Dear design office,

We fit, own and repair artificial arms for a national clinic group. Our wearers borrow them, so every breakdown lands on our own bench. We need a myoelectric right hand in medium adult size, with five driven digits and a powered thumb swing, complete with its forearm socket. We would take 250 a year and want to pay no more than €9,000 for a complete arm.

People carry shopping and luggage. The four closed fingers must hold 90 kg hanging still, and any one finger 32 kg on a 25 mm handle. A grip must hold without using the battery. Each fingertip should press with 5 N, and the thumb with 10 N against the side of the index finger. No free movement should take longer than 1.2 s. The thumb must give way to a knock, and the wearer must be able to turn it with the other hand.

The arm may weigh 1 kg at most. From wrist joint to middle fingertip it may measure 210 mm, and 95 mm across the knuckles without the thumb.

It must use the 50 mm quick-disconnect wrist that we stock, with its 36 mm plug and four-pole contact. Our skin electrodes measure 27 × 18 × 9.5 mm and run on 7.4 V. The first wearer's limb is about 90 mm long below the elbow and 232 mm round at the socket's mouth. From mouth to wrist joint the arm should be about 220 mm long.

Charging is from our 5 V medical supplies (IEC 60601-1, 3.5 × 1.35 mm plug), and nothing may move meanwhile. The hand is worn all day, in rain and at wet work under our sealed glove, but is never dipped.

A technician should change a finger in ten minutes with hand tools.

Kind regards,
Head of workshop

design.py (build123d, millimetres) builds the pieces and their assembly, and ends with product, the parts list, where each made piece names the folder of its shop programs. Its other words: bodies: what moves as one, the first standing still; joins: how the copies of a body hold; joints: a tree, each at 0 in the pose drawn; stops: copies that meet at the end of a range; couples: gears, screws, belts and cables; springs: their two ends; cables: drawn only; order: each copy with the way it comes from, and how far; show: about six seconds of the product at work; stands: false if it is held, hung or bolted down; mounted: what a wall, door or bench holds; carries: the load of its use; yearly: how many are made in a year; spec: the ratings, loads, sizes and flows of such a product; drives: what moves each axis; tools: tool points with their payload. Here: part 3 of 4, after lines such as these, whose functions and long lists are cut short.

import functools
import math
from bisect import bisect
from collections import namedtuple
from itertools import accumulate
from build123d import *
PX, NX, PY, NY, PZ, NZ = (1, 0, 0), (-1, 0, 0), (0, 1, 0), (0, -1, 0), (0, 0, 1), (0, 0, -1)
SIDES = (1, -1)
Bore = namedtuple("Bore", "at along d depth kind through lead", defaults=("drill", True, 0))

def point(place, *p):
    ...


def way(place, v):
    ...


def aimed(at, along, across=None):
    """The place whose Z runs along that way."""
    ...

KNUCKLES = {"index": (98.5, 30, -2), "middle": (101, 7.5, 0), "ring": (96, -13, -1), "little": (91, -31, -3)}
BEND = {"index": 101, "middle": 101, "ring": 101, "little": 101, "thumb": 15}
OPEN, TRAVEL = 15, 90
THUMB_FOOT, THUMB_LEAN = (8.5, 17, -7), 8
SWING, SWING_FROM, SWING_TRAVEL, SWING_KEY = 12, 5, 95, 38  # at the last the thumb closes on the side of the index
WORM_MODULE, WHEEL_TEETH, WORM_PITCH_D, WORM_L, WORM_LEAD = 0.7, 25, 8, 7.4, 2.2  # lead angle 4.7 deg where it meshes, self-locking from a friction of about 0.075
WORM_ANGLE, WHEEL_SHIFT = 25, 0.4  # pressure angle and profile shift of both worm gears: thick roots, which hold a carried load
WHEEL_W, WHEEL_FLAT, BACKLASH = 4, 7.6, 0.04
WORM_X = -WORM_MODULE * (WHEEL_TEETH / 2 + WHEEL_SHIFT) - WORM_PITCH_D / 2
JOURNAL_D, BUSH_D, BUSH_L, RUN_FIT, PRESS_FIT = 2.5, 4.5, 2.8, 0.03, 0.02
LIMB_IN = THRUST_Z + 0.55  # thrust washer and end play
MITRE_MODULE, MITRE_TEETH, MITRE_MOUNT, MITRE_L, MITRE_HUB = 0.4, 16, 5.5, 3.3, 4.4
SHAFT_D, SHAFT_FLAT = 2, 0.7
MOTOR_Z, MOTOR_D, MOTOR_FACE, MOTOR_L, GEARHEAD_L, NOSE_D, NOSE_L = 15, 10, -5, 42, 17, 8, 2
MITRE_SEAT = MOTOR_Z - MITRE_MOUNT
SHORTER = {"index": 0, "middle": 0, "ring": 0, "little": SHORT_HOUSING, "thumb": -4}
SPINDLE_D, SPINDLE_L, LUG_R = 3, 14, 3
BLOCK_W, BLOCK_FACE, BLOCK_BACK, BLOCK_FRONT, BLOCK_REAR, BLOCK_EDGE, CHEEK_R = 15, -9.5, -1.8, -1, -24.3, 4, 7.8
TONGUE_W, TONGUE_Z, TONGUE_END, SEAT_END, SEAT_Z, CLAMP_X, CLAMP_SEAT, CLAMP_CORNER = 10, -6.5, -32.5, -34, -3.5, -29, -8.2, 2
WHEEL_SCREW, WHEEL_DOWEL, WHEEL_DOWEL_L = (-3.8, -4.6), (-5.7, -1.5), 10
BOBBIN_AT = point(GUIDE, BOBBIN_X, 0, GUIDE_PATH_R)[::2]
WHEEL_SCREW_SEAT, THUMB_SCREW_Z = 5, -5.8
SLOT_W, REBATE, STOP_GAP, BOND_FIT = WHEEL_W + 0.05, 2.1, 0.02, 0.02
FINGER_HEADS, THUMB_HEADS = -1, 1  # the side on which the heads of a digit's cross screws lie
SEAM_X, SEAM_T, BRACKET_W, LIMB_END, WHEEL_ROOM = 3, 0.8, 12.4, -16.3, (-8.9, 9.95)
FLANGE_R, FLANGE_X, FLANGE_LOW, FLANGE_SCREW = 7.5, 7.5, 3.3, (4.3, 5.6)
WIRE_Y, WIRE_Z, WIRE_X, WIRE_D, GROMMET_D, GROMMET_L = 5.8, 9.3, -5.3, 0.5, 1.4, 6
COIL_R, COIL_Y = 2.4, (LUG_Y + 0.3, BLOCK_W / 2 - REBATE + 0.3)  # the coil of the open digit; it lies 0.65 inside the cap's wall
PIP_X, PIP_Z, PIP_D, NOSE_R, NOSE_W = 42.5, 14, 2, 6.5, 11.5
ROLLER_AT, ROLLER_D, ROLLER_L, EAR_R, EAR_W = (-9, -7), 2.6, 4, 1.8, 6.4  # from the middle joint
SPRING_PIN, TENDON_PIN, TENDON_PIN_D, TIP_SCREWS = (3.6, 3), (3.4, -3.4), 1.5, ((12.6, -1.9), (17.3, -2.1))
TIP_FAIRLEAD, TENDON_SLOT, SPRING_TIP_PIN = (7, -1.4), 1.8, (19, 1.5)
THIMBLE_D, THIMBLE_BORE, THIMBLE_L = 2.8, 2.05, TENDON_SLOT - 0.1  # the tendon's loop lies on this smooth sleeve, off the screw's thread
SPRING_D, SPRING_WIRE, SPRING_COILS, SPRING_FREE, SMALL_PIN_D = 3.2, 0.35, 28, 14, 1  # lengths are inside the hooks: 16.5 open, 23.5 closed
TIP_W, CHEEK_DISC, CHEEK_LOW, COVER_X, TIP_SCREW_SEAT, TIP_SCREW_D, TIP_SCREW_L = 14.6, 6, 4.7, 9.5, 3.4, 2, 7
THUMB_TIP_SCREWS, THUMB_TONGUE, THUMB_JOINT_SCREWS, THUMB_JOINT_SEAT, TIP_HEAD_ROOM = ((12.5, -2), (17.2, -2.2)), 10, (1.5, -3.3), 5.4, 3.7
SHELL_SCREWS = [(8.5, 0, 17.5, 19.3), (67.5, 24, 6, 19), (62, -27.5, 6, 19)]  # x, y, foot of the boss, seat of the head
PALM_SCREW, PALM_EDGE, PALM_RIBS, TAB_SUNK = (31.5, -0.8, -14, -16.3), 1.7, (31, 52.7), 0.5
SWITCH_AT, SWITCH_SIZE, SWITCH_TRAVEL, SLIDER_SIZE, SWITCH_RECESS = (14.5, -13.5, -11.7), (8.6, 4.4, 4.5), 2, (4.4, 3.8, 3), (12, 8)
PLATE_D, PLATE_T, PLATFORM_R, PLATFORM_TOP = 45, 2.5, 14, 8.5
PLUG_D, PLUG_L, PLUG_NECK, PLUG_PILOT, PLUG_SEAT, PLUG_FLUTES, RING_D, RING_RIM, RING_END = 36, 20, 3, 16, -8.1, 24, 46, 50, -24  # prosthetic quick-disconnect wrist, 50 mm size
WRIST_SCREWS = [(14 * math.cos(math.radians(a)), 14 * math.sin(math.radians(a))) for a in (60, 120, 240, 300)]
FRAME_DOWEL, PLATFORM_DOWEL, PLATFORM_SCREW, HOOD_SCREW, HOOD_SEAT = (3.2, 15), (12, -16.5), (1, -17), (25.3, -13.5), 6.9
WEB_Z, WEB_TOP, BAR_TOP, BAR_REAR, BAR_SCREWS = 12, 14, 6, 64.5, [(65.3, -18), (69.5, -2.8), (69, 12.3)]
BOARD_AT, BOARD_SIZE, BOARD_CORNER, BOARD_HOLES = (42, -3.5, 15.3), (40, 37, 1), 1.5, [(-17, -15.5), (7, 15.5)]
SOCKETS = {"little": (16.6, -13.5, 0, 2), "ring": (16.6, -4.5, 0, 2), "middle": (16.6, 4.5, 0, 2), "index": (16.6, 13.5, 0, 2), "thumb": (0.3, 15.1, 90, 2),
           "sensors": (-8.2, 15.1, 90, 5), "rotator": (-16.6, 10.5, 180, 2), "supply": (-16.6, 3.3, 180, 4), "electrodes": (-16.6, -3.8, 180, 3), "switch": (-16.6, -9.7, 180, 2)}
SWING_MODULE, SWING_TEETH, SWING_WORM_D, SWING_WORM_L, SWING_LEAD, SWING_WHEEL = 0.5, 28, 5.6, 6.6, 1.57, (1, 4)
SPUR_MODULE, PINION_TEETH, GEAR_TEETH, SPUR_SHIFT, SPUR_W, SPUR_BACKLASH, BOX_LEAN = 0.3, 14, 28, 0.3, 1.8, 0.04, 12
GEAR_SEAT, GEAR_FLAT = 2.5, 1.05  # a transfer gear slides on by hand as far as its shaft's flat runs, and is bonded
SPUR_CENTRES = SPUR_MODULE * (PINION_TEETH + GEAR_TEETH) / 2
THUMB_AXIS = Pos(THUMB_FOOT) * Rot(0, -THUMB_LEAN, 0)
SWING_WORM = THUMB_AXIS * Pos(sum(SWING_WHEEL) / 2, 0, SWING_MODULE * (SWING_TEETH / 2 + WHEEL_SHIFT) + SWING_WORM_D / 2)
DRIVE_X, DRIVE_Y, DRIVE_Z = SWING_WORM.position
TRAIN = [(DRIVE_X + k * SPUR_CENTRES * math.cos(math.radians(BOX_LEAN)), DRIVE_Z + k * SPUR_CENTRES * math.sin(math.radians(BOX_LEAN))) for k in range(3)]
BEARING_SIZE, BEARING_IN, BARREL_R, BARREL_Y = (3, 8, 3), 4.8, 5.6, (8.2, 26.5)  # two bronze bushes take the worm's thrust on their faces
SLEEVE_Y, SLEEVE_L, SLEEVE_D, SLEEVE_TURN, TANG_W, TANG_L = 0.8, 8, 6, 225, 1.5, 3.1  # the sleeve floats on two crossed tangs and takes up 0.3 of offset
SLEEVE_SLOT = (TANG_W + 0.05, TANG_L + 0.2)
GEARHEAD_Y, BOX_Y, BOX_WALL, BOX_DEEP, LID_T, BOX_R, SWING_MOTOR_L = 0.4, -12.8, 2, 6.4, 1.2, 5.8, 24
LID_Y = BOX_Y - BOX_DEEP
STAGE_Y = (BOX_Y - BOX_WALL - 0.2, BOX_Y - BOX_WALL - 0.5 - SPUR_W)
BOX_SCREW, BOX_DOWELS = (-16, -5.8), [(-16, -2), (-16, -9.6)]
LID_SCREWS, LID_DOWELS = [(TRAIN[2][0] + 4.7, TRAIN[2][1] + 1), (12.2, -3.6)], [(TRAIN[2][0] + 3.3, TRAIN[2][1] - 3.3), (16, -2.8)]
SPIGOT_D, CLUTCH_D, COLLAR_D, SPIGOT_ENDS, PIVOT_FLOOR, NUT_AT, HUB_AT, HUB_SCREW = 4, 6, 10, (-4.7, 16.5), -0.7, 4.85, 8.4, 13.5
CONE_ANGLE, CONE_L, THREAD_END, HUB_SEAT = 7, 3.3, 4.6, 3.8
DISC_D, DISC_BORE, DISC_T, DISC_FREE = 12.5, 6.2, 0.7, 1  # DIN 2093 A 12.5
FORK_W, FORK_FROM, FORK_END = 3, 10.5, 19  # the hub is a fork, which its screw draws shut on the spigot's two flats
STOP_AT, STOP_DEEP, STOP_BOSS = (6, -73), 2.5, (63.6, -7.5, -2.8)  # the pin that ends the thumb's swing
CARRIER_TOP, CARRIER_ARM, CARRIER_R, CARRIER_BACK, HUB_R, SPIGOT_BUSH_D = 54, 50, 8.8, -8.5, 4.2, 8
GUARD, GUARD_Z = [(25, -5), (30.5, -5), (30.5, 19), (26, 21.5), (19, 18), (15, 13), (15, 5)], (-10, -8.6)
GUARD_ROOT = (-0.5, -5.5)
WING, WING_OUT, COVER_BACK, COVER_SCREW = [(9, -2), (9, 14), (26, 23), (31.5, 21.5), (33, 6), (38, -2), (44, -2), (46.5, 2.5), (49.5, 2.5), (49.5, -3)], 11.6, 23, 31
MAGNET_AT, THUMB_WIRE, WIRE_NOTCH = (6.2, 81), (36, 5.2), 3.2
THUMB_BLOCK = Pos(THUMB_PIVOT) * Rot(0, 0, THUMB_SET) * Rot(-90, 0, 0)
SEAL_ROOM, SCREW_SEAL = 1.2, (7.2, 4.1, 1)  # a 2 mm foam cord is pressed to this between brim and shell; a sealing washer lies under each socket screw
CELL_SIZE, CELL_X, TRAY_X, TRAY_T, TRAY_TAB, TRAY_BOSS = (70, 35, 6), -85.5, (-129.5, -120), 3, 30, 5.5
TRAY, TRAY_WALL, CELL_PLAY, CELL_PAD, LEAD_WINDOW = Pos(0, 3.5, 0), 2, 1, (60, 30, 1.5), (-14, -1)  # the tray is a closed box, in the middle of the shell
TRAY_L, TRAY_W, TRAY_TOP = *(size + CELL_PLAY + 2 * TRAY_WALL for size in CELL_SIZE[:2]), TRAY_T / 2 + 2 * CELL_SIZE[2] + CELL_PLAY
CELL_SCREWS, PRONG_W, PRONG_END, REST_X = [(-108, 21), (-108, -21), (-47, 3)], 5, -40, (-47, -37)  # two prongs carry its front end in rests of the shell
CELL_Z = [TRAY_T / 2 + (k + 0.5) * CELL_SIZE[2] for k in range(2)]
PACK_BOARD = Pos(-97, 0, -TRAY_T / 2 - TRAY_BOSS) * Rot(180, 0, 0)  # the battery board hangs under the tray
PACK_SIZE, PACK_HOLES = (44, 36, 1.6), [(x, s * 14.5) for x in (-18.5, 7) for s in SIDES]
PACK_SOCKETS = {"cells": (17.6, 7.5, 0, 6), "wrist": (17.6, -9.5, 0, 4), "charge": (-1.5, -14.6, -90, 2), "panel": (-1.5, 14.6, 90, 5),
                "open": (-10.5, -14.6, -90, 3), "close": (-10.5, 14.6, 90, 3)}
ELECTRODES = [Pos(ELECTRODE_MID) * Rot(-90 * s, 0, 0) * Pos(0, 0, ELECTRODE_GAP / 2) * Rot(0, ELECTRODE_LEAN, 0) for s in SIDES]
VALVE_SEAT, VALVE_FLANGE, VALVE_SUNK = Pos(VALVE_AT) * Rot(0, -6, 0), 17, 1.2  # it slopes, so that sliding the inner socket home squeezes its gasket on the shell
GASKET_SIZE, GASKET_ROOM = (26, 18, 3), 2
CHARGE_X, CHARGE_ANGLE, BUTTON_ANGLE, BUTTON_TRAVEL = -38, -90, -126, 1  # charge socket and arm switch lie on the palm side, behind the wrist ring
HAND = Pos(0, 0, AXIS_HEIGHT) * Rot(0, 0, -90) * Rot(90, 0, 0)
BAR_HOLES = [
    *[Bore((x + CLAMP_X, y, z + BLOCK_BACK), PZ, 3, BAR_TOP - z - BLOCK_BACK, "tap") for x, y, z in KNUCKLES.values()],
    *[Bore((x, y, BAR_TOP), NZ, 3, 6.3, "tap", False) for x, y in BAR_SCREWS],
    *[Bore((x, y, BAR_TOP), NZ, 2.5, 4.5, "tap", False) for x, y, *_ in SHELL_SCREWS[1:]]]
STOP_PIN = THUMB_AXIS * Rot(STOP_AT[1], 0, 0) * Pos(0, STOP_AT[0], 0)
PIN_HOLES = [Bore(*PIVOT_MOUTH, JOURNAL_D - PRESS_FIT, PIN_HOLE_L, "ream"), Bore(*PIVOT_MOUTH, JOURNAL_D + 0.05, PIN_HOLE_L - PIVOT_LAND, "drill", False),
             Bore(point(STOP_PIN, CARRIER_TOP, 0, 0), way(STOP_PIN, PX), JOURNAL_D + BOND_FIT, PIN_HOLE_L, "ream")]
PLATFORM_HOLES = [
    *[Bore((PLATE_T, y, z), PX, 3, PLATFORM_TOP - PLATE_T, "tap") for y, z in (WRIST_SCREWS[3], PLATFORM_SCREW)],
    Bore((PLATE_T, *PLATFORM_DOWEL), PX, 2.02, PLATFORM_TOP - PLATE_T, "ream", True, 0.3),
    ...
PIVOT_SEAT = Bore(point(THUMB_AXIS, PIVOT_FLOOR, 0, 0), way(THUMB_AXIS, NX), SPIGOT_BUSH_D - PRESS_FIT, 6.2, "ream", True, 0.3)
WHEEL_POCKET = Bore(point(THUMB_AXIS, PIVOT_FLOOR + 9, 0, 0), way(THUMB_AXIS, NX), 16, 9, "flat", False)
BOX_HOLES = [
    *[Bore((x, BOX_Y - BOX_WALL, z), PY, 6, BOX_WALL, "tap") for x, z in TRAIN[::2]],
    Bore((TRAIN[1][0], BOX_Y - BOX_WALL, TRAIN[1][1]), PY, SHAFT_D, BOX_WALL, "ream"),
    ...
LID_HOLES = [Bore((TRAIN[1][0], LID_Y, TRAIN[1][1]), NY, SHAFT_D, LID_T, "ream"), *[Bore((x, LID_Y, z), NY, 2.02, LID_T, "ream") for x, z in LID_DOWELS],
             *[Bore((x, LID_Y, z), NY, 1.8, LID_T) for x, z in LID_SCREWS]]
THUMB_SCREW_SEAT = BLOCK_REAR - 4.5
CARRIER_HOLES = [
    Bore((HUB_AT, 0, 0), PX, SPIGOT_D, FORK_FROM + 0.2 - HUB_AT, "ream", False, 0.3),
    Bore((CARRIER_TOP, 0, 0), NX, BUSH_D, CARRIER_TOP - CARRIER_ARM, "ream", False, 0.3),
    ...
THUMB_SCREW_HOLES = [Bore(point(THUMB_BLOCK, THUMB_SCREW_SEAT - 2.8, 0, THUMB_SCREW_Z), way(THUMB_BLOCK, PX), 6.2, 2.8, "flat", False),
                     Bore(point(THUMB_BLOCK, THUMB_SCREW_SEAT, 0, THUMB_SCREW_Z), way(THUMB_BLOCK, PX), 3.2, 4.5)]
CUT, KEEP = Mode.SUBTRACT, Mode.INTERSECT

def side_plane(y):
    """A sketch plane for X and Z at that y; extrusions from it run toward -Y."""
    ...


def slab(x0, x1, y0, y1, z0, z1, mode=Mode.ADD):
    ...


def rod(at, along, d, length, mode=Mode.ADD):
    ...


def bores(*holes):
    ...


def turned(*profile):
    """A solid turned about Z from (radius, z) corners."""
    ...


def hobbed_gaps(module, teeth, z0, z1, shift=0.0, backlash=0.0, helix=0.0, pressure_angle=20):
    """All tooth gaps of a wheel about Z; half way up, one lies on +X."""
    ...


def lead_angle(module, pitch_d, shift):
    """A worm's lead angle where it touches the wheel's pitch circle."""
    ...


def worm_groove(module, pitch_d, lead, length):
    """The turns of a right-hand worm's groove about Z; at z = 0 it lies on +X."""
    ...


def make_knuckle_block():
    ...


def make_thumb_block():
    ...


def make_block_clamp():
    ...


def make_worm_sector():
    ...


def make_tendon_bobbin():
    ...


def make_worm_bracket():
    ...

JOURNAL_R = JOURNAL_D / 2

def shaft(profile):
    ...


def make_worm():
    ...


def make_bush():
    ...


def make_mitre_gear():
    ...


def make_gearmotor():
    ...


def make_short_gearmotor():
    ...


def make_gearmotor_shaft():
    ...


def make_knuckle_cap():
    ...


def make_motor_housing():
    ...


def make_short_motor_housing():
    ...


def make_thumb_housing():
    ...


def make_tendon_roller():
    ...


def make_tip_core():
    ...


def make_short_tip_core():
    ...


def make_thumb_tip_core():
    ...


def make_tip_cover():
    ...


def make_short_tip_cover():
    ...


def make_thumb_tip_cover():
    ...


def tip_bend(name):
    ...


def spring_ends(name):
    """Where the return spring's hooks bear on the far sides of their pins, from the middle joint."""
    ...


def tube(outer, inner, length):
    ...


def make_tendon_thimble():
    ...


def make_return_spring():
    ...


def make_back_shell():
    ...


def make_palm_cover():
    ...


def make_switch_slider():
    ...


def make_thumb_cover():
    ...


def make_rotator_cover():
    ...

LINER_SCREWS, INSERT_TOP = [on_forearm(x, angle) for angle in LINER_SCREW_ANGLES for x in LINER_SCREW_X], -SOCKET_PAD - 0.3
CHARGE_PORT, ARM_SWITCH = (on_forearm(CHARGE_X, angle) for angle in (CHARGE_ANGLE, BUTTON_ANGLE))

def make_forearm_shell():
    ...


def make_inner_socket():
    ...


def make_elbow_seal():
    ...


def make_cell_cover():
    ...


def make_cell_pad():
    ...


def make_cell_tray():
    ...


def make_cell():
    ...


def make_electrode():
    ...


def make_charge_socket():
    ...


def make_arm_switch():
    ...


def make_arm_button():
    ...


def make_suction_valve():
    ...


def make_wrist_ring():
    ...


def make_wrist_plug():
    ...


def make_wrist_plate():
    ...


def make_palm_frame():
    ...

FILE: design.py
def make_knuckle_bar():
    lanes = list(KNUCKLES.values())
    with BuildPart() as bar:
        for x, y, z in lanes:
            slab(min(x + SEAT_END, BAR_REAR), x + BLOCK_REAR - 0.1, y - BLOCK_W / 2, y + BLOCK_W / 2, z + SEAT_Z, BAR_TOP)
        for a, b in zip(lanes, lanes[1:]):
            slab(min(max(a[0], b[0]) + SEAT_END, BAR_REAR), min(a[0], b[0]) + BLOCK_REAR - 0.1, b[1] + BLOCK_W / 2, a[1] - BLOCK_W / 2, max(a[2], b[2]) + SEAT_Z, BAR_TOP)
        slab(BAR_REAR - 1.8, BAR_REAR, THUMB_FOOT[1] - 2.4, THUMB_FOOT[1] + 2.4, STOP_BOSS[2], BAR_TOP)  # lug of the thumb's upper pivot
        for clear, low in ((0, lanes[0][2] + SEAT_Z), (0.3, STOP_BOSS[1])):  # boss of the stop pin, between two clamps
            slab(STOP_BOSS[0], 70, lanes[1][1] + BLOCK_W / 2 + 0.3, lanes[0][1] - BLOCK_W / 2 - clear, low, STOP_BOSS[2])
        for x, y, z in lanes:  # seats for the tongues, with a lead-in
            with BuildSketch(Plane.XY.offset(z + BLOCK_BACK)):
                with Locations((x + BLOCK_REAR, y)):
                    Rectangle(14, TONGUE_W, align=(Align.MAX, Align.CENTER))
                    Polygon((0, -6.2), (0, 6.2), (-1.6, 4.6), (-1.6, -4.6), align=None)
            extrude(amount=-4, mode=CUT)
        bores(*BAR_HOLES, *PIN_HOLES)
    return bar.part


CLIP_Y, CLIP_GROOVE, CLIP_W = DRIVE_Y + BEARING_IN + BEARING_SIZE[2], 8.4, 0.9  # groove for a circlip DIN 472 8 x 0.8

def make_thumb_platform():
    with BuildPart() as platform:
        with BuildSketch(Plane.YZ.offset(PLATE_T)):
            with Locations(THUMB_FOOT[1:]):
                Circle(PLATFORM_R)
            Polygon((-3, -20), (14, -20), (14, -9), (-3, -9), align=None)
            with Locations((0, DRIVE_Z - BARREL_R)):
                Rectangle(40, 20, align=Align.MIN, mode=CUT)
        extrude(amount=PLATFORM_TOP - PLATE_T)
        with BuildSketch(side_plane(BARREL_Y[1])):  # worm housing
            with Locations((DRIVE_X, DRIVE_Z)):
                Circle(BARREL_R)
                Rectangle(DRIVE_X - PLATE_T, 2 * BARREL_R, align=(Align.MAX, Align.CENTER))
        extrude(amount=BARREL_Y[1] - BARREL_Y[0])
        bores(*PLATFORM_HOLES, WHEEL_POCKET, PIVOT_SEAT)
        rod((DRIVE_X, CLIP_Y, DRIVE_Z), PY, CLIP_GROOVE, CLIP_W, CUT)
    return platform.part


def make_thumb_carrier():
    low, high = (point(THUMB_BLOCK, BLOCK_REAR, 0, z)[:2] for z in (11, BLOCK_FACE - 0.05))
    ledge = point(THUMB_BLOCK, BLOCK_REAR + 6.2, 0, BLOCK_FACE - 0.05)[:2]
    with BuildPart() as carrier:
        with BuildSketch(Plane.XY.offset(GUARD_Z[0])):  # cranked round the knuckle cap
            Polygon((HUB_AT, -HUB_R), (18, -HUB_R), (26, CARRIER_BACK), (CARRIER_TOP, CARRIER_BACK), (CARRIER_TOP, ledge[1]), ledge, high, low, (18, HUB_R), (HUB_AT, HUB_R), align=None)
            with Locations(high):  # corner relief
                Circle(1.6, mode=CUT)
        extrude(amount=BLOCK_W / 2 - GUARD_Z[0])
        slab(GUARD[1][0], 60, -12, 12, -12, -BLOCK_W / 2, CUT)
        for s in SIDES:
            slab(0, GUARD[0][0], -12, 12, s * HUB_R, s * 12, CUT)
        with BuildSketch(Plane.YZ.offset(CARRIER_ARM)):
            Circle(BLOCK_W / 2)
        extrude(amount=CARRIER_TOP - CARRIER_ARM)
        with BuildSketch(Plane.YZ):  # its round back carries the cover
            with Locations((20, 0)):
                SlotCenterToCenter(40, 2 * CARRIER_R)
        extrude(amount=CARRIER_TOP, mode=KEEP)
        with BuildPart(mode=Mode.PRIVATE) as guard:
            with BuildSketch(Plane.XY.offset(GUARD_Z[0])) as plate:
                Polygon(*GUARD, align=None)
                fillet(plate.vertices().filter_by(lambda v: v.Y > 0), 2.5)
            extrude(amount=GUARD_Z[1] - GUARD_Z[0])
            slab(GUARD[0][0], GUARD[1][0], -7, GUARD_ROOT[0], GUARD_Z[0], GUARD_ROOT[1])
            with BuildSketch(Plane.YZ):
                with Locations((20, 0)):
                    SlotCenterToCenter(40, -2 * GUARD_Z[0] + 0.1)
            extrude(amount=CARRIER_TOP, mode=KEEP)
        add(guard.part)
        with BuildSketch(Plane.YZ.offset(CARRIER_TOP)):  # the stop pin runs in this notch
            Polygon((0, 0), *[Vector(20, 0).rotate(Axis.Z, STOP_AT[1] + SWING_FROM + a) for a in (0, SWING_TRAVEL)], align=None)
            Circle(STOP_AT[0] - 0.3, mode=CUT)
            offset(amount=JOURNAL_R + STOP_GAP)
        extrude(amount=-STOP_DEEP, mode=CUT)
        slab(HUB_AT, FORK_END, -12, 12, -FORK_W / 2 - 0.01, FORK_W / 2 + 0.01, CUT)
        for s in SIDES:  # the thumb's leads are laid into open notches, with their plug on
            slab(THUMB_WIRE[0] - WIRE_NOTCH / 2, THUMB_WIRE[0] + WIRE_NOTCH / 2, -12, 12, s * (THUMB_WIRE[1] - GROMMET_D / 2), s * 12, CUT)
        bores(*CARRIER_HOLES, *THUMB_SCREW_HOLES)
    return carrier.part


# ---------------------------------------------------------------- Thumb rotator
def cone(z):
    """A corner on the clutch's cone."""
    return COLLAR_D / 2 - z * math.tan(math.radians(CONE_ANGLE)), z


SPIGOT_R = (SPIGOT_D - RUN_FIT) / 2
SPIGOT_PROFILE = [(SPIGOT_R - 0.3, SPIGOT_ENDS[0]), (SPIGOT_R, SPIGOT_ENDS[0] + 0.3), (SPIGOT_R, PIVOT_FLOOR + 0.2), (COLLAR_D / 2, PIVOT_FLOOR + 0.2), cone(0), cone(CONE_L),
                  (CLUTCH_D / 2 + 0.4, CONE_L), (CLUTCH_D / 2, CONE_L + 0.4), (CLUTCH_D / 2, HUB_AT - 0.6), (CLUTCH_D / 2 - 0.5, HUB_AT - 0.1), (SPIGOT_R, HUB_AT - 0.1),
                  (SPIGOT_R, SPIGOT_ENDS[1] - 0.4), (SPIGOT_R - 0.4, SPIGOT_ENDS[1])]
SPIGOT_HOLE = Bore((FORK_W / 2, 0, HUB_SCREW), NX, 2.05, FORK_W)


def make_spigot():
    with BuildPart() as spigot:
        add(shaft(SPIGOT_PROFILE))
        bores(SPIGOT_HOLE)
        for s in SIDES:
            slab(s * FORK_W / 2, s * SPIGOT_D, -SPIGOT_D, SPIGOT_D, FORK_FROM, SPIGOT_ENDS[1], CUT)
    return spigot.part


def toothed(module, teeth, z0, z1, shift=0.0, backlash=SPUR_BACKLASH, helix=0.0, pressure_angle=20):
    with BuildPart() as wheel:
        rod((0, 0, z0), PZ, module * (teeth + 2 + 2 * shift), z1 - z0)
        add(hobbed_gaps(module, teeth, z0, z1, shift, backlash, helix, pressure_angle), mode=CUT)
    return wheel.part


def make_rotator_wheel():
    with BuildPart() as wheel:  # lapped like the sector, in place of a hobbed throat
        add(toothed(SWING_MODULE, SWING_TEETH, *SWING_WHEEL, WHEEL_SHIFT, BACKLASH, lead_angle(SWING_MODULE, SWING_WORM_D, WHEEL_SHIFT), WORM_ANGLE))
        add(shaft([cone(z) for z in SWING_WHEEL]), mode=CUT)
    return wheel.part


SWING_SEAT_R, SWING_COLLAR = (BEARING_SIZE[0] - RUN_FIT) / 2, BEARING_IN - 0.05
SWING_WORM_R, SWING_TAIL = SWING_WORM_D / 2 + SWING_MODULE, SLEEVE_Y + SLEEVE_L - TANG_L - DRIVE_Y
SWING_SHOULDER = SWING_TAIL + TANG_L + 0.1
SWING_HALF = [(SWING_WORM_R, SWING_WORM_L / 2 - 0.5), (SWING_WORM_R - 0.5, SWING_WORM_L / 2), (2.1, SWING_WORM_L / 2), (2.1, SWING_COLLAR), (SWING_SEAT_R, SWING_COLLAR)]
SWING_WORM_PROFILE = [(1.2, SWING_TAIL), (SWING_SEAT_R, SWING_TAIL + 0.3), *[(r, -z) for r, z in SWING_HALF[::-1]], *SWING_HALF, (SWING_SEAT_R, CLIP_Y - DRIVE_Y - 0.3), (1.2, CLIP_Y - DRIVE_Y)]


def make_rotator_worm():
    with BuildPart() as worm:
        add(shaft(SWING_WORM_PROFILE), rotation=(0, 0, 45))
        for turn in worm_groove(SWING_MODULE, SWING_WORM_D, SWING_LEAD, SWING_WORM_L):
            add(turn, mode=CUT)
        for s in SIDES:  # tang
            slab(s * TANG_W / 2, s * 2, -2, 2, SWING_TAIL, SWING_SHOULDER, CUT)
    return worm.part


SWING_BUSH_R = (BEARING_SIZE[1] - BOND_FIT) / 2
SWING_BUSH_RELIEF = 0.9  # the chamfer at its inner end passes the wheel's teeth by 0.6
SWING_BUSH_PROFILE = [(SWING_BUSH_R - SWING_BUSH_RELIEF, 0), (SWING_BUSH_R, SWING_BUSH_RELIEF), (SWING_BUSH_R, BEARING_SIZE[2] - 0.4), (SWING_BUSH_R - 0.15, BEARING_SIZE[2])]


def make_rotator_bush():
    return turned((BEARING_SIZE[0] / 2, 0), *SWING_BUSH_PROFILE, (BEARING_SIZE[0] / 2, BEARING_SIZE[2]))


def make_shaft_sleeve():
    half, deep = SLEEVE_SLOT[0] / 2, SLEEVE_SLOT[1]
    with BuildPart() as sleeve:
        rod((0, 0, 0), PZ, SLEEVE_D, SLEEVE_L)
        slab(-SLEEVE_D, SLEEVE_D, -half, half, 0, deep, CUT)
        slab(-half, half, -SLEEVE_D, SLEEVE_D, SLEEVE_L - deep, SLEEVE_L, CUT)
    return sleeve.part


def gear_bore():
    with BuildSketch() as bore:
        Circle((GEAR_SEAT + BOND_FIT) / 2)
        with Locations((GEAR_FLAT + BOND_FIT, 0)):
            Rectangle(1, GEAR_SEAT, align=(Align.MIN, Align.CENTER), mode=CUT)
    return bore.sketch.rotate(Axis.Z, -180 / GEAR_TEETH)  # the flat lies under a tooth


def make_transfer_gear():
    with BuildPart() as gear:
        add(toothed(SPUR_MODULE, GEAR_TEETH, 0, SPUR_W, -SPUR_SHIFT))
        extrude(gear_bore(), SPUR_W, mode=CUT)
    return gear.part


PINION_R, LAY_R, LAY_PINION = SPUR_MODULE * (PINION_TEETH / 2 + 1 + SPUR_SHIFT), (SHAFT_D - 0.04) / 2, STAGE_Y[0] - STAGE_Y[1]
LAYSHAFT_PROFILE = [(LAY_R - 0.2, -2.1), (LAY_R, -1.9), (LAY_R, -0.1), (GEAR_SEAT / 2 - 0.05, -0.1), (GEAR_SEAT / 2, 0.1), (GEAR_SEAT / 2, LAY_PINION), (PINION_R, LAY_PINION),
                    (PINION_R, LAY_PINION + SPUR_W + 0.2), (LAY_R, LAY_PINION + SPUR_W + 0.2), (LAY_R, 5.2), (LAY_R - 0.2, 5.4)]


def make_layshaft():
    with BuildPart() as layshaft:
        add(shaft(LAYSHAFT_PROFILE))
        add(hobbed_gaps(SPUR_MODULE, PINION_TEETH, LAY_PINION, LAY_PINION + SPUR_W + 0.2, SPUR_SHIFT, 0.04), mode=CUT)
        slab(GEAR_FLAT, 2, -2, 2, -1, SPUR_W, CUT)
    return layshaft.part


def box_outline():
    with BuildSketch() as outline:
        with Locations(TRAIN[1]):
            SlotCenterToCenter(2 * SPUR_CENTRES, 2 * BOX_R, rotation=BOX_LEAN)
        for screw, dowel in zip(LID_SCREWS, LID_DOWELS):  # a lug for each screw and its dowel
            SlotCenterPoint((Vector(screw) + Vector(dowel)) / 2, screw, 4.4)
    return outline.sketch


def make_transfer_box():
    with BuildPart() as box:
        with BuildSketch(side_plane(BOX_Y)):
            add(box_outline())
            Polygon((PLATE_T, -11.6), (PLATE_T + 4.5, -11.6), (PLATE_T + 4.5, DRIVE_Z + 2), (PLATE_T, DRIVE_Z + 2), align=None)  # foot
        extrude(amount=BOX_DEEP)
        with BuildSketch(side_plane(BOX_Y - BOX_WALL)):
            for at, r in zip(TRAIN, (4.8, 4.8, 3.05)):
                with Locations(at):
                    Circle(r)
        extrude(amount=BOX_DEEP, mode=CUT)
        bores(*BOX_HOLES)
    return box.part


def make_transfer_lid():
    with BuildPart() as lid:
        with BuildSketch(side_plane(LID_Y)):
            add(box_outline())
        extrude(amount=LID_T)
        bores(*LID_HOLES)
    return lid.part


# The rotator's motor and gearhead stand on the transfer box at z = 0.
def make_rotator_motor():
    with BuildPart() as motor:
        add(turned((0.78, -BOX_WALL), (3, -BOX_WALL), (3, 0), (MOTOR_D / 2, 0), (MOTOR_D / 2, SWING_MOTOR_L - 3), (4, SWING_MOTOR_L - 3), (4, SWING_MOTOR_L), (0, SWING_MOTOR_L), (0, 6), (0.78, 6)))
    return motor.part


def make_rotator_rotor():
    with BuildPart() as rotor:
        add(toothed(SPUR_MODULE, PINION_TEETH, 0, SPUR_W, SPUR_SHIFT))
        rod((0, 0, 0), NZ, 1.5, 8.1)
    return rotor.part


def make_gearhead():
    long = GEARHEAD_Y - BOX_Y
    return turned((1.28, -BOX_WALL), (3, -BOX_WALL), (3, 0), (MOTOR_D / 2, 0), (MOTOR_D / 2, long - 0.4), (MOTOR_D / 2 - 0.4, long), (1.03, long), (1.03, 7), (1.28, 7))


def make_gearhead_input():
    with BuildPart() as piece:
        rod((0, 0, SPUR_W), NZ, GEAR_SEAT, 13)
        chamfer(piece.edges().sort_by(Axis.Z)[-1], 0.3)
        slab(GEAR_FLAT, 2, -2, 2, 0, SPUR_W, CUT)
    return piece.part


def make_gearhead_output():
    with BuildPart() as piece:
        rod((0, 0, TANG_L), NZ, SHAFT_D, 9.6)
        for s in SIDES:
            slab(-2, 2, s * TANG_W / 2, s * 2, -0.1, TANG_L, CUT)
    return piece.part


# ---------------------------------------------------------------- Electrics
def bare_board(size, holes):
    with BuildPart() as board:
        with BuildSketch():
            RectangleRounded(*size[:2], BOARD_CORNER)
            with Locations(*holes):
                Circle(1.1, mode=CUT)
        extrude(amount=size[2])
    return board.part


def make_control_board():
    return bare_board(BOARD_SIZE, BOARD_HOLES)


def make_battery_board():
    return bare_board(PACK_SIZE, PACK_HOLES)


def make_switch_body():
    long, wide, high = SWITCH_SIZE
    with BuildPart() as switch:
        slab(-long / 2, long / 2, -wide / 2, wide / 2, 0, high)
        slab(-2.1, 2.1, -0.85, 0.85, high - 1, high, CUT)
        for x in (-2, 0, 2):
            slab(x - 0.3, x + 0.3, -0.2, 0.2, -2.5, 0)
    return switch.part


def make_switch_lever():
    with BuildPart() as lever:
        slab(-SWITCH_TRAVEL, 0, -0.75, 0.75, SWITCH_SIZE[2] - 0.95, SWITCH_SIZE[2] + 2)
    return lever.part


def make_hall_switch():
    with BuildPart() as switch:
        slab(-1.4, 1.4, -1.4, 1.4, 0, 1.5)
        chamfer(switch.edges().group_by(Axis.Z)[-1].filter_by(Axis.X), 0.5)
    return switch.part


# ---------------------------------------------------------------- Standard parts
HEADS = {"ISO4762": {1.6: (3, 1.6, 1.5), 2: (3.8, 2, 1.5), 3: (5.5, 3, 2.5)}, "ISO7380": {2.5: (4.7, 1.4, 1.5), 3: (5.7, 1.65, 2), 4: (7.6, 2.2, 2.5)},
         "ISO10642": {2: (4.48, 1.24, 1.3), 3: (6.72, 1.86, 2)}, "ISO7045": {1.6: (3.2, 1.3, 1.6), 2: (4, 1.6, 2)}, "TAPPING": {2.2: (4.2, 1.83, 2)}, "FORMING": {2: (3.5, 1.5, 1.8)}}


def make_screw(standard, d, length):
    head, high, key = HEADS[standard][d]
    r, h = d / 2, head / 2
    tip = [(0.2, -length), (r, 0.8 * d - length)] if standard == "TAPPING" else [(0.76 * r, -length), (r, 0.24 * r - length)]
    top = 0 if standard == "ISO10642" else high
    with BuildPart() as screw:
        with BuildSketch(Plane.XZ):
            with BuildLine():
                if standard == "ISO10642":
                    Polyline((0, -length), *tip, (r, -high), (h, 0), (0, 0), close=True)
                elif standard == "ISO4762":
                    Polyline((0, -length), *tip, (r, 0), (h, 0), (h, 0.9 * high), (h - 0.08 * high, high), (0, high), close=True)
                else:
                    rim, crown = (0.15 * high, 0.42 * h) if standard == "ISO7380" else (0.42 * high, 0.6 * h)
                    Polyline((crown, high), (0, high), (0, -length), *tip, (r, 0), (h, 0), (h, rim))
                    RadiusArc((crown, high), (h, rim), 0.95 * h)
            make_face()
        revolve(axis=Axis.Z)
        with BuildSketch(Plane.XY.offset(top)):
            if standard in ("ISO7045", "TAPPING", "FORMING"):
                Rectangle(key, 0.25 * key)
                Rectangle(0.25 * key, key)
            elif standard == "ISO7380":  # hexalobular, ISO 10664
                Circle(0.68 * key)
                with PolarLocations(0.76 * key, 6):
                    Circle(0.26 * key, mode=CUT)
            else:
                RegularPolygon(key / 2, 6, major_radius=False)
        extrude(amount=-0.58 * high, mode=CUT)
    return screw.part


def make_pin(d, length):
    with BuildPart() as pin:
        rod((0, 0, 0), PZ, d, length)
        chamfer(pin.edges().filter_by(GeomType.CIRCLE), d / 10)
    return pin.part


def make_insert():
    return turned((2, -6), (2.5, -6), (2.5, 0), (2, 0))


def make_clutch_nut():
    with BuildPart() as nut:
        with BuildSketch():
            RegularPolygon(5, 6, major_radius=False)
        extrude(amount=3)
        add(turned((CLUTCH_D / 2, 0), (5, 0), (5.9, 0.72), (5.9, 2.28), (5, 3), (CLUTCH_D / 2, 3)), mode=KEEP)
    return nut.part


def make_disc_spring():
    low = (NUT_AT - SWING_WHEEL[1] - DISC_FREE) / 2  # at its free height: wheel and nut press it 0.1 to 0.21 flatter
    return turned((DISC_D / 2, low), (DISC_D / 2, low + DISC_T), (DISC_BORE / 2, low + DISC_FREE), (DISC_BORE / 2, low + DISC_FREE - DISC_T))


def make_circlip():
    with BuildPart() as clip:
        with BuildSketch():
            Circle(CLIP_GROOVE / 2)
            with Locations((0, -0.2)):
                Circle(CLIP_GROOVE / 2 - 0.9, mode=CUT)
            with Locations((1.95, -2.35), (-1.95, -2.35)):
                Circle(0.9)
                Circle(0.5, mode=CUT)
            Rectangle(2.4, CLIP_GROOVE, align=(Align.CENTER, Align.MAX), mode=CUT)
        extrude(amount=0.8)
    return clip.part


# ---------------------------------------------------------------- Places
FINGERS, DIGITS = list(KNUCKLES), list(BEND)
HEAD_SIDE = {n: FINGER_HEADS if n in FINGERS else THUMB_HEADS for n in DIGITS}
LONG = [n for n in DIGITS if n != "little"]
AXIS = HAND * THUMB_AXIS
CARRIER = AXIS * Rot(-SWING, 0, 0)
BLOCK = {**{n: HAND * Pos(at) for n, at in KNUCKLES.items()}, "thumb": CARRIER * THUMB_BLOCK}
DIGIT = {n: BLOCK[n] * Rot(0, BEND[n], 0) for n in DIGITS}
NOSE = {n: DIGIT[n] * Pos(PIP_X - SHORTER[n], 0, PIP_Z) for n in DIGITS}
TIP = {n: NOSE[n] * Rot(0, tip_bend(n), 0) for n in DIGITS}
WORM_TURN = {n: WHEEL_TEETH * (BEND[n] - 90) + 180 for n in DIGITS}
WORM = {n: DIGIT[n] * Pos(WORM_X, 0, 0) * Rot(0, 0, WORM_TURN[n]) for n in DIGITS}
ROTOR = {n: DIGIT[n] * Pos(WORM_X + MITRE_MOUNT, 0, MOTOR_Z) * Rot(0, -90, 0) * Rot(0, 0, 180 / MITRE_TEETH - WORM_TURN[n]) for n in DIGITS}
SPIGOT = CARRIER * aimed((0, 0, 0), PX, PZ)
DRIVE = HAND * SWING_WORM * aimed((0, 0, 0), PY, NZ) * Rot(0, 0, SLEEVE_TURN)
SLEEVE = DRIVE * Pos(0, 0, SLEEVE_Y - DRIVE_Y)
TRAIN_WAY = way(Rot(0, -BOX_LEAN, 0), PX)
INPUT, LAY, PINION = (HAND * aimed((x, y, z), NY, TRAIN_WAY) for (x, z), y in zip(TRAIN, (STAGE_Y[1], STAGE_Y[0], STAGE_Y[0])))
GEARHEAD, SWING_MOTOR = (HAND * aimed((x, BOX_Y, z), PY) for x, z in TRAIN[::2])
SWITCH = HAND * aimed(SWITCH_AT, NZ, PY)
HALL_AT = [(BAR_REAR, *point(THUMB_AXIS * Rot(MAGNET_AT[1] - a, 0, 0), CARRIER_TOP, MAGNET_AT[0], 0)[1:]) for a in (SWING_KEY, SWING_FROM + SWING_TRAVEL - 2)]
BOARD = HAND * Pos(BOARD_AT)

if __name__ == "__main__":
    block, clamp, sector, bracket, worm, bush, mitre = make_knuckle_block(), make_block_clamp(), make_worm_sector(), make_worm_bracket(), make_worm(), make_bush(), make_mitre_gear()
    motor, output, cap, housing, roller, spring = make_gearmotor(), make_gearmotor_shaft(), make_knuckle_cap(), make_motor_housing(), make_tendon_roller(), make_return_spring()
    core, cover, gear, cell, electrode, hall = make_tip_core(), make_tip_cover(), make_transfer_gear(), make_cell(), make_electrode(), make_hall_switch()
    digit_screw, bar_screw, m2x12, m2x8, tip_screw = make_screw("ISO7380", 3, 12), make_screw("ISO4762", 3, 10), make_screw("ISO4762", 2, 12), make_screw("ISO4762", 2, 8), make_screw("FORMING", TIP_SCREW_D, TIP_SCREW_L)
    liner_screw, screw_seal, insert, grommet, carrier_pin = make_screw("ISO7380", 4, 10), tube(*SCREW_SEAL), make_insert(), tube(GROMMET_D, 0.6, GROMMET_L), make_pin(JOURNAL_D, 10)
    wrist_screw, shell_screw, tray_screw, lid_screw, board_screw = make_screw("ISO4762", 3, 16), make_screw("ISO7380", 2.5, 16), make_screw("TAPPING", 2.2, 6.5), make_screw("ISO7045", 1.6, 4), make_screw("ISO7045", 2, 4)
    spindle, dowel, short_dowel, joint_pin, cross_pin, small_pin = make_pin(SPINDLE_D, SPINDLE_L), make_pin(2, WHEEL_DOWEL_L), make_pin(2, 6), make_pin(PIP_D, 14), make_pin(TENDON_PIN_D, 14), make_pin(SMALL_PIN_D, 6)
    washer, swing_bush, box_dowel, thimble, bobbin = tube(6, 2.7, 0.5), make_rotator_bush(), make_pin(2, 4), make_tendon_thimble(), make_tendon_bobbin()
    assembly = Compound(children=[
        HAND * make_forearm_shell(),  # Forearm shell-1
        HAND * make_inner_socket(),  # Inner socket-1
        HAND * make_elbow_seal(),  # Elbow seal-1
        *[HAND * at * Pos(0, 0, INSERT_TOP) * insert for at in LINER_SCREWS],  # Socket insert
        *[HAND * at * liner_screw for at in LINER_SCREWS],  # Socket screw
        *[HAND * at * Pos(0, 0, -SCREW_SEAL[2]) * screw_seal for at in LINER_SCREWS],  # Screw seal
        HAND * TRAY * make_cell_tray(),  # Cell tray-1
        *[HAND * TRAY * Pos(CELL_X, 0, z) * cell for z in CELL_Z],  # Cell
        HAND * TRAY * Pos(CELL_X, 0, TRAY_TOP - CELL_PLAY) * make_cell_pad(),  # Cell pad-1
        HAND * TRAY * Pos(0, 0, TRAY_TOP) * make_cell_cover(),  # Cell cover-1
        HAND * TRAY * PACK_BOARD * make_battery_board(),  # Battery board-1
        *[HAND * TRAY * PACK_BOARD * Pos(x, y, PACK_SIZE[2]) * tray_screw for x, y in PACK_HOLES],  # Tray screw
        *[HAND * TRAY * Pos(x, y, TRAY_TOP + TRAY_WALL) * tray_screw for x, y in CELL_SCREWS],  # Cell cover screw
        *[HAND * at * electrode for at in ELECTRODES],  # Electrode
        HAND * CHARGE_PORT * make_charge_socket(),  # Charge socket-1
        HAND * ARM_SWITCH * make_arm_switch(),  # Arm switch-1
        HAND * ARM_SWITCH * make_arm_button(),  # Arm button-1
        HAND * VALVE_SEAT * aimed((0, 0, VALVE_SUNK), NZ) * make_suction_valve(),  # Suction valve-1
        HAND * VALVE_SEAT * aimed((0, 0, 0), NZ) * tube(*GASKET_SIZE),  # Valve gasket-1
        HAND * make_wrist_ring(),  # Wrist ring-1
        HAND * make_wrist_plug(),  # Wrist plug-1
        HAND * make_wrist_plate(),  # Wrist plate-1
        *[HAND * aimed((PLUG_SEAT, y, z), NX) * wrist_screw for y, z in WRIST_SCREWS],  # Wrist screw
        *[HAND * aimed((0, y, z), PX) * short_dowel for y, z in (FRAME_DOWEL, PLATFORM_DOWEL)],  # Plate dowel
        HAND * make_palm_frame(),  # Palm frame-1
        HAND * make_knuckle_bar(),  # Knuckle bar-1
        *[HAND * Pos(x, y, BAR_TOP + 4.5) * bar_screw for x, y in BAR_SCREWS],  # Bar screw
        HAND * make_thumb_platform(),  # Thumb platform-1
        HAND * aimed((0, *PLATFORM_SCREW), NX) * make_screw("ISO10642", 3, 8),  # Platform screw-1
        AXIS * aimed((PIVOT_FLOOR, 0, 0), NX) * tube(SPIGOT_BUSH_D, SPIGOT_D, 4),  # Spigot bush-1
        SPIGOT * make_spigot(),  # Spigot-1
        AXIS * aimed((0, 0, 0), PX, PZ) * Rot(0, 0, (180 + SLEEVE_TURN) / SWING_TEETH) * make_rotator_wheel(),  # Rotator wheel-1
        SPIGOT * Pos(0, 0, SWING_WHEEL[1]) * make_disc_spring(),  # Disc spring-1
        SPIGOT * Pos(0, 0, NUT_AT) * make_clutch_nut(),  # Clutch nut-1
        CARRIER * make_thumb_carrier(),  # Thumb carrier-1
        CARRIER * aimed((HUB_SCREW, 0, -HUB_SEAT), NZ) * m2x8,  # Hub screw-1
        CARRIER * aimed(CARRIER_HOLES[2].at, NX) * make_pin(2, 1),  # Magnet-1
        AXIS * aimed((CARRIER_TOP - BUSH_L, 0, 0), PX) * carrier_pin,  # Carrier pin-1
        HAND * STOP_PIN * aimed((CARRIER_TOP - STOP_DEEP + 0.5, 0, 0), PX) * carrier_pin,  # Carrier pin-2
        DRIVE * make_rotator_worm(),  # Rotator worm-1
        *[DRIVE * aimed((0, 0, s * BEARING_IN), (0, 0, s)) * swing_bush for s in SIDES],  # Rotator bush
        DRIVE * Pos(0, 0, CLIP_Y - DRIVE_Y + 0.05) * make_circlip(),  # Circlip-1
        SLEEVE * make_shaft_sleeve(),  # Shaft sleeve-1
        GEARHEAD * make_gearhead(),  # Gearhead-1
        SLEEVE * make_gearhead_output(),  # Gearhead output-1
        INPUT * make_gearhead_input(),  # Gearhead input-1
        *[at * Rot(0, 0, 180 / GEAR_TEETH) * gear for at in (INPUT, LAY)],  # Transfer gear
        LAY * make_layshaft(),  # Layshaft-1
        SWING_MOTOR * make_rotator_motor(),  # Rotator motor-1
        PINION * make_rotator_rotor(),  # Rotator rotor-1
        HAND * make_transfer_box(),  # Transfer box-1
        HAND * make_transfer_lid(),  # Transfer lid-1
        *[HAND * aimed((x, LID_Y - LID_T, z), NY) * lid_screw for x, z in LID_SCREWS],  # Lid screw
        *[HAND * aimed((x, LID_Y - LID_T, z), PY) * box_dowel for x, z in LID_DOWELS],  # Lid dowel
        *[HAND * aimed((PLATE_T - 2, y, z), PX) * box_dowel for y, z in BOX_DOWELS],  # Box dowel
        HAND * aimed((0, *BOX_SCREW), NX) * make_screw("ISO10642", 2, 6),  # Box screw-1
        *[HAND * aimed(at, NX, PZ) * hall for at in HALL_AT],  # End switch
        BOARD * make_control_board(),  # Control board-1
        *[BOARD * Pos(x, y, BOARD_SIZE[2]) * board_screw for x, y in BOARD_HOLES],  # Board screw
        *[BLOCK[n] * block for n in FINGERS],  # Knuckle block
        BLOCK["thumb"] * make_thumb_block(),  # Thumb block-1
        *[BLOCK[n] * clamp for n in FINGERS],  # Block clamp
        *[BLOCK[n] * aimed((CLAMP_X, 0, CLAMP_SEAT), NZ) * digit_screw for n in FINGERS],  # Digit screw
        BLOCK["thumb"] * aimed((THUMB_SCREW_SEAT, 0, THUMB_SCREW_Z), NX) * make_screw("ISO7380", 3, 10),  # Thumb block screw-1
        *[BLOCK[n] * sector for n in DIGITS],  # Worm sector
        *[BLOCK[n] * aimed((WHEEL_SCREW[0], HEAD_SIDE[n] * WHEEL_SCREW_SEAT, WHEEL_SCREW[1]), (0, HEAD_SIDE[n], 0)) * m2x12 for n in DIGITS],  # Sector screw
        *[BLOCK[n] * aimed((WHEEL_DOWEL[0], -WHEEL_DOWEL_L / 2, WHEEL_DOWEL[1]), PY) * dowel for n in DIGITS],  # Sector dowel
        *[BLOCK[n] * aimed((BOBBIN_AT[0], 0, BOBBIN_AT[1]), PY) * bobbin for n in FINGERS],  # Tendon bobbin
        *[DIGIT[n] * aimed((0, -SPINDLE_L / 2, 0), PY) * spindle for n in DIGITS],  # Spindle
        *[DIGIT[n] * bracket for n in DIGITS],  # Worm bracket

        *[DIGIT[n] * aimed((SEAM_X + 0.3, s * WIRE_Y, WIRE_Z), NX) * grommet for n in DIGITS for s in SIDES],  # Lead sleeve
        CARRIER * aimed((THUMB_WIRE[0], -3.5, THUMB_WIRE[1]), NY) * grommet,  # Lead sleeve-11
        CARRIER * aimed((THUMB_WIRE[0], -3.5, -THUMB_WIRE[1]), NY) * grommet,  # Lead sleeve-12
        *[WORM[n] * worm for n in DIGITS],  # Worm
        *[DIGIT[n] * aimed((WORM_X, 0, s * LIMB_IN), (0, 0, s)) * bush for n in DIGITS for s in SIDES],  # Bush
        CARRIER * aimed((CARRIER_TOP - BUSH_L, 0, 0), PX) * bush,  # Bush-11
        *[DIGIT[n] * aimed((WORM_X, 0, s * LIMB_IN), (0, 0, -s)) * washer for n in DIGITS for s in SIDES],  # Thrust washer
        *[at * mitre for n in DIGITS for at in (WORM[n] * Pos(0, 0, MITRE_SEAT), ROTOR[n])],  # Mitre gear
        *[DIGIT[n] * motor for n in LONG],  # Gearmotor
        *[ROTOR[n] * output for n in LONG],  # Gearmotor shaft
        DIGIT["little"] * make_short_gearmotor(),  # Short gearmotor-1
        ROTOR["little"] * output,  # Short gearmotor shaft-1
        *[DIGIT[n] * cap for n in DIGITS],  # Knuckle cap
        *[DIGIT[n] * housing for n in FINGERS[:3]],  # Motor housing
        DIGIT["thumb"] * make_thumb_housing(),  # Thumb housing-1
        DIGIT["little"] * make_short_motor_housing(),  # Short motor housing-1
        *[DIGIT[n] * aimed((FLANGE_X, s * FLANGE_SCREW[0], FLANGE_SCREW[1]), PX) * m2x8 for n in DIGITS for s in SIDES],  # Housing screw
        *[NOSE[n] * aimed((0, -7, 0), PY) * joint_pin for n in FINGERS],  # Joint pin
        *[NOSE["thumb"] * aimed((0, THUMB_JOINT_SEAT, z), PY) * m2x12 for z in THUMB_JOINT_SCREWS],  # Thumb joint screw
        *[NOSE[n] * aimed((ROLLER_AT[0], -ROLLER_L / 2, ROLLER_AT[1]), PY) * roller for n in FINGERS],  # Tendon roller
        *[NOSE[n] * aimed((ROLLER_AT[0], -3, ROLLER_AT[1]), PY) * small_pin for n in FINGERS],  # Roller pin
        *[NOSE[n] * aimed((SPRING_PIN[0], -3, SPRING_PIN[1]), PY) * small_pin for n in FINGERS],  # Anchor pin
        *[TIP[n] * aimed((SPRING_TIP_PIN[0], -3, SPRING_TIP_PIN[1]), PY) * small_pin for n in FINGERS],  # Spring pin
        *[TIP[n] * aimed((TIP_SCREWS[0][0], -THIMBLE_L / 2, TIP_SCREWS[0][1]), PY) * thimble for n in FINGERS],  # Tendon thimble
        *[NOSE[n] * aimed(spring_ends(n)[0], spring_ends(n)[1] - spring_ends(n)[0]) * spring for n in FINGERS],  # Return spring
        *[TIP[n] * aimed((TENDON_PIN[0], -7, TENDON_PIN[1]), PY) * cross_pin for n in FINGERS],  # Cross pin
        *[TIP[n] * core for n in FINGERS[:3]],  # Tip core
        TIP["little"] * make_short_tip_core(),  # Short tip core-1
        TIP["thumb"] * make_thumb_tip_core(),  # Thumb tip core-1
        TIP["index"] * cover,  # Index tip cover-1
        *[TIP[n] * cover for n in FINGERS[1:3]],  # Tip cover
        TIP["little"] * make_short_tip_cover(),  # Short tip cover-1
        TIP["thumb"] * make_thumb_tip_cover(),  # Thumb tip cover-1
        *[TIP[n] * aimed((x, HEAD_SIDE[n] * TIP_SCREW_SEAT, z), (0, HEAD_SIDE[n], 0)) * tip_screw for n in DIGITS for x, z in (TIP_SCREWS if n in FINGERS else THUMB_TIP_SCREWS)],  # Tip screw
        CARRIER * make_thumb_cover(),  # Thumb cover-1
        CARRIER * aimed((COVER_SCREW, CARRIER_BACK - 1.4, 0), NY) * make_screw("ISO7045", 2, 5),  # Thumb cover screw-1
        HAND * make_rotator_cover(),  # Rotator cover-1
        HAND * aimed((HOOD_SEAT, *HOOD_SCREW), NX) * make_screw("TAPPING", 2.2, 6.5),  # Rotator cover screw-1
        HAND * make_palm_cover(),  # Palm cover-1
        HAND * aimed((*PALM_SCREW[:2], PALM_SCREW[3]), NZ) * make_screw("ISO7380", 3, 8),  # Palm screw-1
        SWITCH * make_switch_body(),  # Switch body-1
        SWITCH * make_switch_lever(),  # Switch lever-1
        SWITCH * Pos(-SWITCH_TRAVEL / 2, 0, SWITCH_SIZE[2] + 0.3) * make_switch_slider(),  # Switch slider-1
        HAND * make_back_shell(),  # Back shell-1
        HAND * Pos(*SHELL_SCREWS[0][:2], SHELL_SCREWS[0][3]) * make_screw("ISO7380", 2.5, 8),  # Short shell screw-1
        *[HAND * Pos(x, y, seat) * shell_screw for x, y, _, seat in SHELL_SCREWS[1:]],  # Shell screw
    ])


# ---------------------------------------------------------------- Product
def copies_of(name):
    """The copies of one digit, by their part in it."""
    k = DIGITS.index(name) + 1
    one = {"sector": "Worm sector", "screw": "Sector screw", "dowel": "Sector dowel", "spindle": "Spindle", "bracket": "Worm bracket", "worm": "Worm", "cap": "Knuckle cap",
           "pin": "Joint pin", "cross": "Cross pin", "roller": "Tendon roller", "axle": "Roller pin", "anchor": "Anchor pin", "spring": "Return spring",
           "hook": "Spring pin", "thimble": "Tendon thimble", "bobbin": "Tendon bobbin"}
    two = {"bushes": "Bush", "washers": "Thrust washer", "mitres": "Mitre gear", "screws": "Housing screw", "tip screws": "Tip screw", "sleeves": "Lead sleeve"}
    sized = {"motor": "Gearmotor", "shaft": "Gearmotor shaft"}
    return {**{part: f"{piece}-{k}" for part, piece in one.items()},
            **{part: [f"{piece}-{2 * k - 1}", f"{piece}-{2 * k}"] for part, piece in two.items()},
            **{part: f"{piece}-{LONG.index(name) + 1}" if name in LONG else f"Short {piece.lower()}-1" for part, piece in sized.items()},
            "block": f"Knuckle block-{k}" if name in FINGERS else "Thumb block-1",
            "housing": {"little": "Short motor housing-1", "thumb": "Thumb housing-1"}.get(name, f"Motor housing-{k}"),
            "core": {"little": "Short tip core-1", "thumb": "Thumb tip core-1"}.get(name, f"Tip core-{k}"),
            "cover": {"index": "Index tip cover-1", "little": "Short tip cover-1", "thumb": "Thumb tip cover-1"}.get(name, f"Tip cover-{k - 1}")}


def numbered(piece, count):
    return [f"{piece}-{k + 1}" for k in range(count)]


def hinge(name, on, moves, place, axis, **more):
    return {"name": name, "type": "hinge", "on": on, "moves": moves, "at": tuple(place.position), "axis": way(place, axis), **more}


def put(copies, place=None, toward=None, travel=30):
    step = {"put": [copies] if isinstance(copies, str) else copies}
    return {**step, "from": way(place, toward), "travel": travel} if toward else step


def cable(d, finish, *legs):
    """A cable through legs of (body, place, point, ...); a point may carry its direction as three more numbers."""
    stops = [(on, Vector(point(place, *p[:3])), p[3:] and Vector(way(place, p[3:]))) for on, place, *points in legs for p in points]
    runs = [(b[1] - a[1]).normalized() for a, b in zip(stops, stops[1:])]
    ways = [given or a + b for (_, _, given), a, b in zip(stops, runs[:1] + runs, runs + runs[-1:])]
    return {"d": d, "finish": finish, "through": [[on, tuple(at), tuple(w.normalized())] for (on, at, _), w in zip(stops, ways)]}


def plug(name, side=0.0):
    """Where a lead enters its socket on one of the boards."""
    board, high, (x, y, turn, _) = (Pos(BOARD_AT), BOARD_SIZE[2] + 0.8, SOCKETS[name]) if name in SOCKETS else (TRAY * PACK_BOARD, PACK_SIZE[2] + 1.2, PACK_SOCKETS[name])
    socket = board * Pos(x, y, high) * Rot(0, 0, turn)
    return (*point(socket, 0.5, side, 0), *way(socket, NX))


def coil(name, side):
    """A motor lead's turns round its hub: their radius, and in the block's frame its points on the digit and those on the block. Closing the digit widens the coil by 0.5."""
    start, end = BEND[name], 540
    radius = COIL_R * (end - OPEN) / (end - start)

    def spot(angle):
        turn = Rot(0, angle, 0)
        return (*point(turn, 0, side * (COIL_Y[0] + (COIL_Y[1] - COIL_Y[0]) * (angle - start) / (end - start)), radius), *way(turn, PX))

    return radius, [spot(start + (end - 210 - start) * k / 4) for k in range(5)], [spot(end - 140), spot(end - 70), spot(end)]


CARRIER_SLEEVES = ["Lead sleeve-11", "Lead sleeve-12"]
SWING_RANGE = [SWING_FROM - SWING, SWING_FROM + SWING_TRAVEL - SWING]
BODIES = {
    "forearm": ["Forearm shell-1", "Inner socket-1", *numbered("Socket insert", 4), *numbered("Socket screw", 4), "Cell tray-1", "Cell-1", "Cell-2",
                "Battery board-1", *numbered("Tray screw", 4), "Electrode-1", "Electrode-2", "Charge socket-1", "Suction valve-1", "Wrist ring-1",
                "Cell pad-1", "Cell cover-1", *numbered("Cell cover screw", 3), "Valve gasket-1", "Arm switch-1", "Elbow seal-1", *numbered("Screw seal", 4)],
    "arm button": ["Arm button-1"],
    "palm": ["Wrist plug-1", "Wrist plate-1", *numbered("Wrist screw", 4), *numbered("Plate dowel", 2), "Palm frame-1", "Knuckle bar-1", *numbered("Bar screw", 3),
             "Thumb platform-1", "Platform screw-1", "Spigot bush-1", *numbered("Carrier pin", 2), *numbered("Rotator bush", 2), "Circlip-1", "Gearhead-1", "Rotator motor-1",
             "Transfer box-1", "Transfer lid-1", *numbered("Lid screw", 2), *numbered("Lid dowel", 2), *numbered("Box dowel", 2), "Box screw-1", *numbered("End switch", 2), "Control board-1",
             *numbered("Board screw", 2), *numbered("Block clamp", 4), *numbered("Digit screw", 4), "Rotator cover-1", "Rotator cover screw-1", "Palm cover-1",
             "Palm screw-1", "Switch body-1", "Back shell-1", "Short shell screw-1", *numbered("Shell screw", 2)],
    "thumb carrier": ["Thumb carrier-1", "Spigot-1", "Rotator wheel-1", "Disc spring-1", "Clutch nut-1", "Hub screw-1", "Magnet-1", "Bush-11", "Thumb block screw-1",
                      "Thumb cover-1", "Thumb cover screw-1", *CARRIER_SLEEVES],
    "rotator worm": ["Rotator worm-1", "Shaft sleeve-1", "Gearhead output-1"],
    "rotator input": ["Gearhead input-1", "Transfer gear-1"],
    "rotator layshaft": ["Layshaft-1", "Transfer gear-2"],
    "rotator rotor": ["Rotator rotor-1"],
    "switch lever": ["Switch lever-1", "Switch slider-1"]}
JOINTS = [
    hinge("wrist", "forearm", "palm", HAND, PX, holds_by=["Wrist ring-1", "Wrist plug-1"]),
    hinge("thumb rotation", "palm", "thumb carrier", AXIS, NX, range=SWING_RANGE),
    hinge("rotator worm", "palm", "rotator worm", DRIVE, PZ),
    *[hinge(name, "palm", name, at, NZ) for name, at in (("rotator input", INPUT), ("rotator layshaft", LAY), ("rotator rotor", PINION))],
    {**hinge("power switch", "palm", "switch lever", SWITCH, PX, range=[0, SWITCH_TRAVEL]), "type": "slide"},
    {**hinge("arm switch", "forearm", "arm button", HAND * ARM_SWITCH, NZ, range=[0, BUTTON_TRAVEL]), "type": "slide"}]
COUPLES = [
    {"follows": "rotator worm", "drive": "thumb rotation", "ratio": -SWING_TEETH, "between": ["Rotator worm-1", "Rotator wheel-1"]},
    {"follows": "rotator input", "drive": "rotator worm", "ratio": 16, "between": ["Gearhead input-1", "Gearhead output-1"], "unit": True},
    {"follows": "rotator layshaft", "drive": "rotator input", "ratio": -GEAR_TEETH / PINION_TEETH, "between": ["Layshaft-1", "Transfer gear-1"]},
    {"follows": "rotator rotor", "drive": "rotator layshaft", "ratio": -GEAR_TEETH / PINION_TEETH, "between": ["Rotator rotor-1", "Transfer gear-2"]}]
DRIVES = [{"joint": "thumb rotation", "by": ["Rotator motor-1", "Rotator rotor-1"], "rated": 0.53, "peak": 0.93, "speed": 100}]  # 1.5 and 2.6 mN m x 1792 x 20%
STOPS = [{"joint": "thumb rotation", "at": end, "between": ["Thumb carrier-1", "Carrier pin-2"]} for end in SWING_RANGE]
# Glue is retaining compound on pins, bushes and gears (a weak grade on the bobbins, which push out for a new tendon), epoxy on ring, socket, tray
#   and switches, soft airtight silicone on valve, electrodes and sleeves, instant glue on the elbow seal, peelable cement under the tips' covers, and adhesive tape under cells, pad and gasket
JOINS = [
    *[[copy, "Forearm shell-1", "glue"] for copy in ("Charge socket-1", "Arm switch-1", "Wrist ring-1")],
    *[[copy, "Inner socket-1", "glue"] for copy in ("Cell tray-1", "Suction valve-1", "Valve gasket-1", "Elbow seal-1", *numbered("Electrode", 2))],
    *[[copy, "Inner socket-1", "press"] for copy in numbered("Socket insert", 4)],  # knurled, and set with heat
    ["Cell-1", "Cell tray-1", "glue"], ["Cell-2", "Cell-1", "glue"], ["Cell pad-1", "Cell-2", "glue"],
    *[[copy, "Wrist plate-1", "glue"] for copy in (*numbered("Plate dowel", 2), *numbered("Box dowel", 2))],
    *[[copy, "Transfer box-1", "glue"] for copy in numbered("Lid dowel", 2)],
    *[[copy, "Knuckle bar-1", "glue"] for copy in (*numbered("End switch", 2), "Carrier pin-2")], ["Carrier pin-1", "Knuckle bar-1", "press"],
    *[[copy, "Thumb platform-1", "glue"] for copy in numbered("Rotator bush", 2)],
    *[[copy, "Thumb carrier-1", "glue"] for copy in ("Magnet-1", *CARRIER_SLEEVES)],
    ["Bush-11", "Thumb carrier-1", "press"], ["Switch body-1", "Palm cover-1", "glue"], ["Switch slider-1", "Switch lever-1", "glue"],
    ["Rotator wheel-1", "Spigot-1", "press"],  # a cone that nut and disc spring press home; it slips when the thumb is turned by hand
    ["Thumb carrier-1", "Spigot-1", "clamp"], ["Spigot bush-1", "Thumb platform-1", "press"], ["Transfer gear-1", "Gearhead input-1", "glue"], ["Transfer gear-2", "Layshaft-1", "glue"]]
# The motor's lasting torque, and its torque at the current limit, x 1600 x 20%: 1.5 and 3.05 mN m, the thumb 3.87, the short motor 0.8 and 2.38
KNUCKLE_TORQUE = {**{n: (0.48, 0.98) for n in FINGERS}, "thumb": (0.48, 1.24), "little": (0.26, 0.76)}
SPRINGS, DIGIT_STEPS, DIGIT_CABLES = [], [], []
